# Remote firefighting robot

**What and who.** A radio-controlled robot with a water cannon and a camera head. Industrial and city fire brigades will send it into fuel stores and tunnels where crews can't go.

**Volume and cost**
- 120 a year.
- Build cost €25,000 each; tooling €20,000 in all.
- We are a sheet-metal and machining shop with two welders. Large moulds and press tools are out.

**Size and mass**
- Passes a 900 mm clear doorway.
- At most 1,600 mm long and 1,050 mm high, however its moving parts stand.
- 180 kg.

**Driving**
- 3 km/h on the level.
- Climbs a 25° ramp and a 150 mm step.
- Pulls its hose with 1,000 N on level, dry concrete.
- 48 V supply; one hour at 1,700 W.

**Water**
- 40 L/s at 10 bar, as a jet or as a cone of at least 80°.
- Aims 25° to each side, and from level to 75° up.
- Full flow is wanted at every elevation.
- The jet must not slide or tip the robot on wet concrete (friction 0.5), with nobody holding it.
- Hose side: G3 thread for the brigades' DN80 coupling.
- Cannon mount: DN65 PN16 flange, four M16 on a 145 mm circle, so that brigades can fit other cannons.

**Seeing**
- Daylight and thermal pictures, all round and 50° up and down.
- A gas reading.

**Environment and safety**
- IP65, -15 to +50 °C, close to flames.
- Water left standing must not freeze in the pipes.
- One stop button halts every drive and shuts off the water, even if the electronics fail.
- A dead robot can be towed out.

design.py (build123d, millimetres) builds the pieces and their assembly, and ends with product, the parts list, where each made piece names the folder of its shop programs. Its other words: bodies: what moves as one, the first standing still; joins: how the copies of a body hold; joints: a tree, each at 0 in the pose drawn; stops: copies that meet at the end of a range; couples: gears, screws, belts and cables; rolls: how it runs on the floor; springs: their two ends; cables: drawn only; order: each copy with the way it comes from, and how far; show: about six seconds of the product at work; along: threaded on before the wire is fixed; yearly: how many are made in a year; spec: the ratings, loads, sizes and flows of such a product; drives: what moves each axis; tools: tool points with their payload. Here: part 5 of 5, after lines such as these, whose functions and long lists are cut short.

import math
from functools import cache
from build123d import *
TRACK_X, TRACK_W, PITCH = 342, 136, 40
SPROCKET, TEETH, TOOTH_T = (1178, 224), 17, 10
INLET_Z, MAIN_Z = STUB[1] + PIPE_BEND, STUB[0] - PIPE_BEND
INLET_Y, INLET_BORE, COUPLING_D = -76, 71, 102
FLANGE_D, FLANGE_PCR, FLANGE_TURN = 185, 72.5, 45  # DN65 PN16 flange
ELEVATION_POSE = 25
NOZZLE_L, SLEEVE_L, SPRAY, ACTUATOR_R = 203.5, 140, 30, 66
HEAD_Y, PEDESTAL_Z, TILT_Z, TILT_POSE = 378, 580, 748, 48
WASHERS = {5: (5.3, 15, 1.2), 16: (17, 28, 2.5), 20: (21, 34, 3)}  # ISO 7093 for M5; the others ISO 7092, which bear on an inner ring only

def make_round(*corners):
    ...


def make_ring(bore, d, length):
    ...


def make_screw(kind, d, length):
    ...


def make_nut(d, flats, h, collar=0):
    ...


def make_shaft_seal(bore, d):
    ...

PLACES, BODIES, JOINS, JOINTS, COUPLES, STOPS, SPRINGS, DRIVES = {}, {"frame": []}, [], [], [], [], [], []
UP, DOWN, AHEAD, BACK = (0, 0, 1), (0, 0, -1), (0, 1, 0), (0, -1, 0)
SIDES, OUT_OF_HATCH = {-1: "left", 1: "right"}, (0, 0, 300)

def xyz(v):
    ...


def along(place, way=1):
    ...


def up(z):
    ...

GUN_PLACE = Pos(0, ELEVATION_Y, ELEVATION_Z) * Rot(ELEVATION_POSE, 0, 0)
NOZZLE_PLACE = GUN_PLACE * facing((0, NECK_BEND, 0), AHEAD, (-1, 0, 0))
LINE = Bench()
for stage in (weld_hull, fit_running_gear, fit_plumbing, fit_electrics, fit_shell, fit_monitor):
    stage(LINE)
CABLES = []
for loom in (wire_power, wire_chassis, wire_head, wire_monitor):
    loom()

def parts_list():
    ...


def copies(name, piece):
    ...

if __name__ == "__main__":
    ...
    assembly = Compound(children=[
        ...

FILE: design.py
        *copies("Red screw M4x8", make_screw("Button screw", 4, 8)),  # Red screw M4x8
        *copies("Sensor nut M5", make_nut(5, 7, 2.5)),  # Sensor nut M5
        *copies("Set screw M4x4", make_screw("Set screw", 4, 4)),  # Set screw M4x4
        *copies("Set screw M4x8", make_screw("Set screw", 4, 8)),  # Set screw M4x8
        *copies("Shaft seal 32", make_shaft_seal(32, 47)),  # Shaft seal 32
        *copies("Shaft seal 38", make_shaft_seal(38, 62)),  # Shaft seal 38
        *copies("Standoff M3x10", make_ring(3, 4.2, 10)),  # Standoff M3x10
        *copies("Standoff M3x12", make_ring(3, 4.2, 12)),  # Standoff M3x12
        *copies("Stud M6x70", make_round((0, -70), (6, -70, 0.6), (6, 0, 0.6), (0, 0))),  # Stud M6x70
        *copies("Thin nut M6", make_nut(6, 10, 3)),  # Thin nut M6
        *copies("Washer M5", make_ring(*WASHERS[5])),  # Washer M5
        *copies("Washer M16", make_ring(*WASHERS[16])),  # Washer M16
        *copies("Washer M20", make_ring(*WASHERS[20])),  # Washer M20
    ])

ROLL = 500
product = {
    "name": "Tracked firefighting robot with water monitor and pan-tilt camera head",
    "yearly": 120,
    "pieces": parts_list(),
    "bodies": BODIES,
    # Screws that turn or shake are set in threadlocker; pipe threads and tapped holes through outer walls in locking sealant;
    # metal faces on the outside of hull, shell and head in flange sealant. Only the films that hold a piece are listed
    "joins": JOINS,
    "joints": sorted(JOINTS, key=lambda j: ("frame", "pan", "slew", "elevation").index(j["on"]) if "arm" not in j["on"] else 4),
    "stops": STOPS,
    "couples": COUPLES,
    "springs": SPRINGS,
    "drives": DRIVES,
    "tools": [{"on": "Spray sleeve-1", "at": xyz((NOZZLE_PLACE * up(NOZZLE_L)).position), "payload_kg": 1.5}],  # the water in barrel and nozzle; the jet's reaction is under loads
    "rolls": {"along": list(AHEAD), "wheels": []},
    # 48 V, 80 A fuse: two packs in series through the keyed isolator, contactor, two track drivers (20 A rated, 45 A peak each; 16 and 6 mm2).
    # 48 V, 20 A branch fuse: from the charging socket, whose pins a diode keeps dead.
    # 24 V, 10 A: converter on a 10 A branch fuse, switched on by the power button, to the control board (8 A with everything running).
    # Every plug that takes 24 V off the board has a resettable fuse of its own, and the bridges shut off on a short.
    # 5 V and 3.3 V, 0.5 A: regulators on each board, for the controller and the head's encoders; no 5 V leaves the housing.
    # RUN, 24 V through the stop button and the switches of both brakes' release levers (plugs "release"): both brakes, the
    # contactor's coil and the drive relay's coil, each with its switch.
    # DRIVE, 24 V, 10 A through that relay: the three bridges, the valve's actuator and the head. So the stop button, or a brake
    # left lifted by hand, cuts all eight drives without the controller, and the valve's spring shuts the water off.
    # PERMIT, 24 V, 2 A from DRIVE to the valve through contacts only (plugs "switches" and "aim"): the 4 bar switch alone,
    # or the 8.2 bar switch with the gun above 35 degrees, or the 10.5 bar switch with the gun above 45. A cut lead shuts the valve.
    # Track motors and their encoders: the track drivers, commanded from the board's "driver" plugs.
    # Slew, elevation, spray: one H-bridge each, limited to 2.5 A (spray: 0.64 A), on the plug of that name. Slew and elevation bring back their
    # angle as 0-10 V; the spray actuator stops itself. Plug "valve": a switch in the actuator's return, and its two limit switches.
    # Plug "pressure": the hose's pressure as 4-20 mA; under 3.6 or over 21 mA is a fault, and the valve is let shut.
    # Pan and tilt, with encoders and home sensors: two H-bridges on the head board, limited to 0.43 A, fed and commanded from plug "head";
    # the tilt drive and the pods' cameras are reached through the slip ring (8 ways for tilt, 6 for power and video, 3 for zoom).
    # Zoom and focus: Pelco-D on the head board's second RS-485 port, plug "camera", and three cores of the zoom camera's cable.
    # Lamps, gas detector, data radio: the plugs of those names. The four cameras hang on the video transmitter.
    # Motors and drivers shed their heat through the sealed hull, which the main pipe and the sprinklers cool.
    "cables": CABLES,
    "order": LINE.steps,
    "show": [
        {"move": {"roll": ROLL, **{f"{side} sprocket": ROLL / (TEETH * PITCH) * 360 for side in SIDES.values()}, "tilt": -TILT_POSE}, "seconds": 1.8},
        {"move": {"pan": 100, "elevation": 45 - ELEVATION_POSE}, "seconds": 1.3},
        {"move": {"pan": -60, "valve": 90, "slew": -28, "elevation": 75 - ELEVATION_POSE}, "seconds": 1.3},
        {"move": {"pan": 20, "tilt": -65, "slew": 28, "elevation": 10 - ELEVATION_POSE, "spray": SPRAY}, "seconds": 1.6},
    ],
    "spec": {
        "size": [2 * TRACK_X + TRACK_W, 1450, None],
        "grams": 180000,
        "volts": 48,
        "watts": 1700,
        "ip": 65,
        "run_hours": 1,  # at full power
        "mates": [["Inlet nipple-1", "G3"], ["Deck flange-1", f"PCD {2 * FLANGE_PCR:.0f}"]],
        # The jet pushes with 220 N a bar, and the pump sets the pressure. PERMIT holds the valve open only within what a wet floor
        # (friction 0.5) bears at full slew: level, 470 N m about the rear road wheels against 960 N m of weight. The controller opens
        # the valve only on a charged hose, allows for the slope, and keeps the gun above the angle that the pressure needs.
        # The structure takes the full jet at any angle.
        "loads": [{"on": "Monitor barrel-1", "newtons": 2200, "way": list(BACK), "at": xyz(GUN_PLACE.position)},
                  {"on": "Baffle-1", "newtons": 1700, "way": along(NOZZLE_PLACE)},
                  {"on": "Inlet coupling-1", "newtons": 1300, "way": list(BACK)},  # the hose, at the tracks' grip
                  {"in": "Main pipe-1", "bar": 10}, {"in": "Nozzle body-1", "bar": 10}],
        "flows": [{"of": "water", "bar": 10, "in": [0, INLET_Y + 8, INLET_Z], "out": xyz((NOZZLE_PLACE * Pos(20, 0, NOZZLE_L - 8)).position),
                   "open": {"valve": 90}, "shut": {"valve": 0}, "bore": 6}],  # the narrowest place is the nozzle's ring gap
    },
}
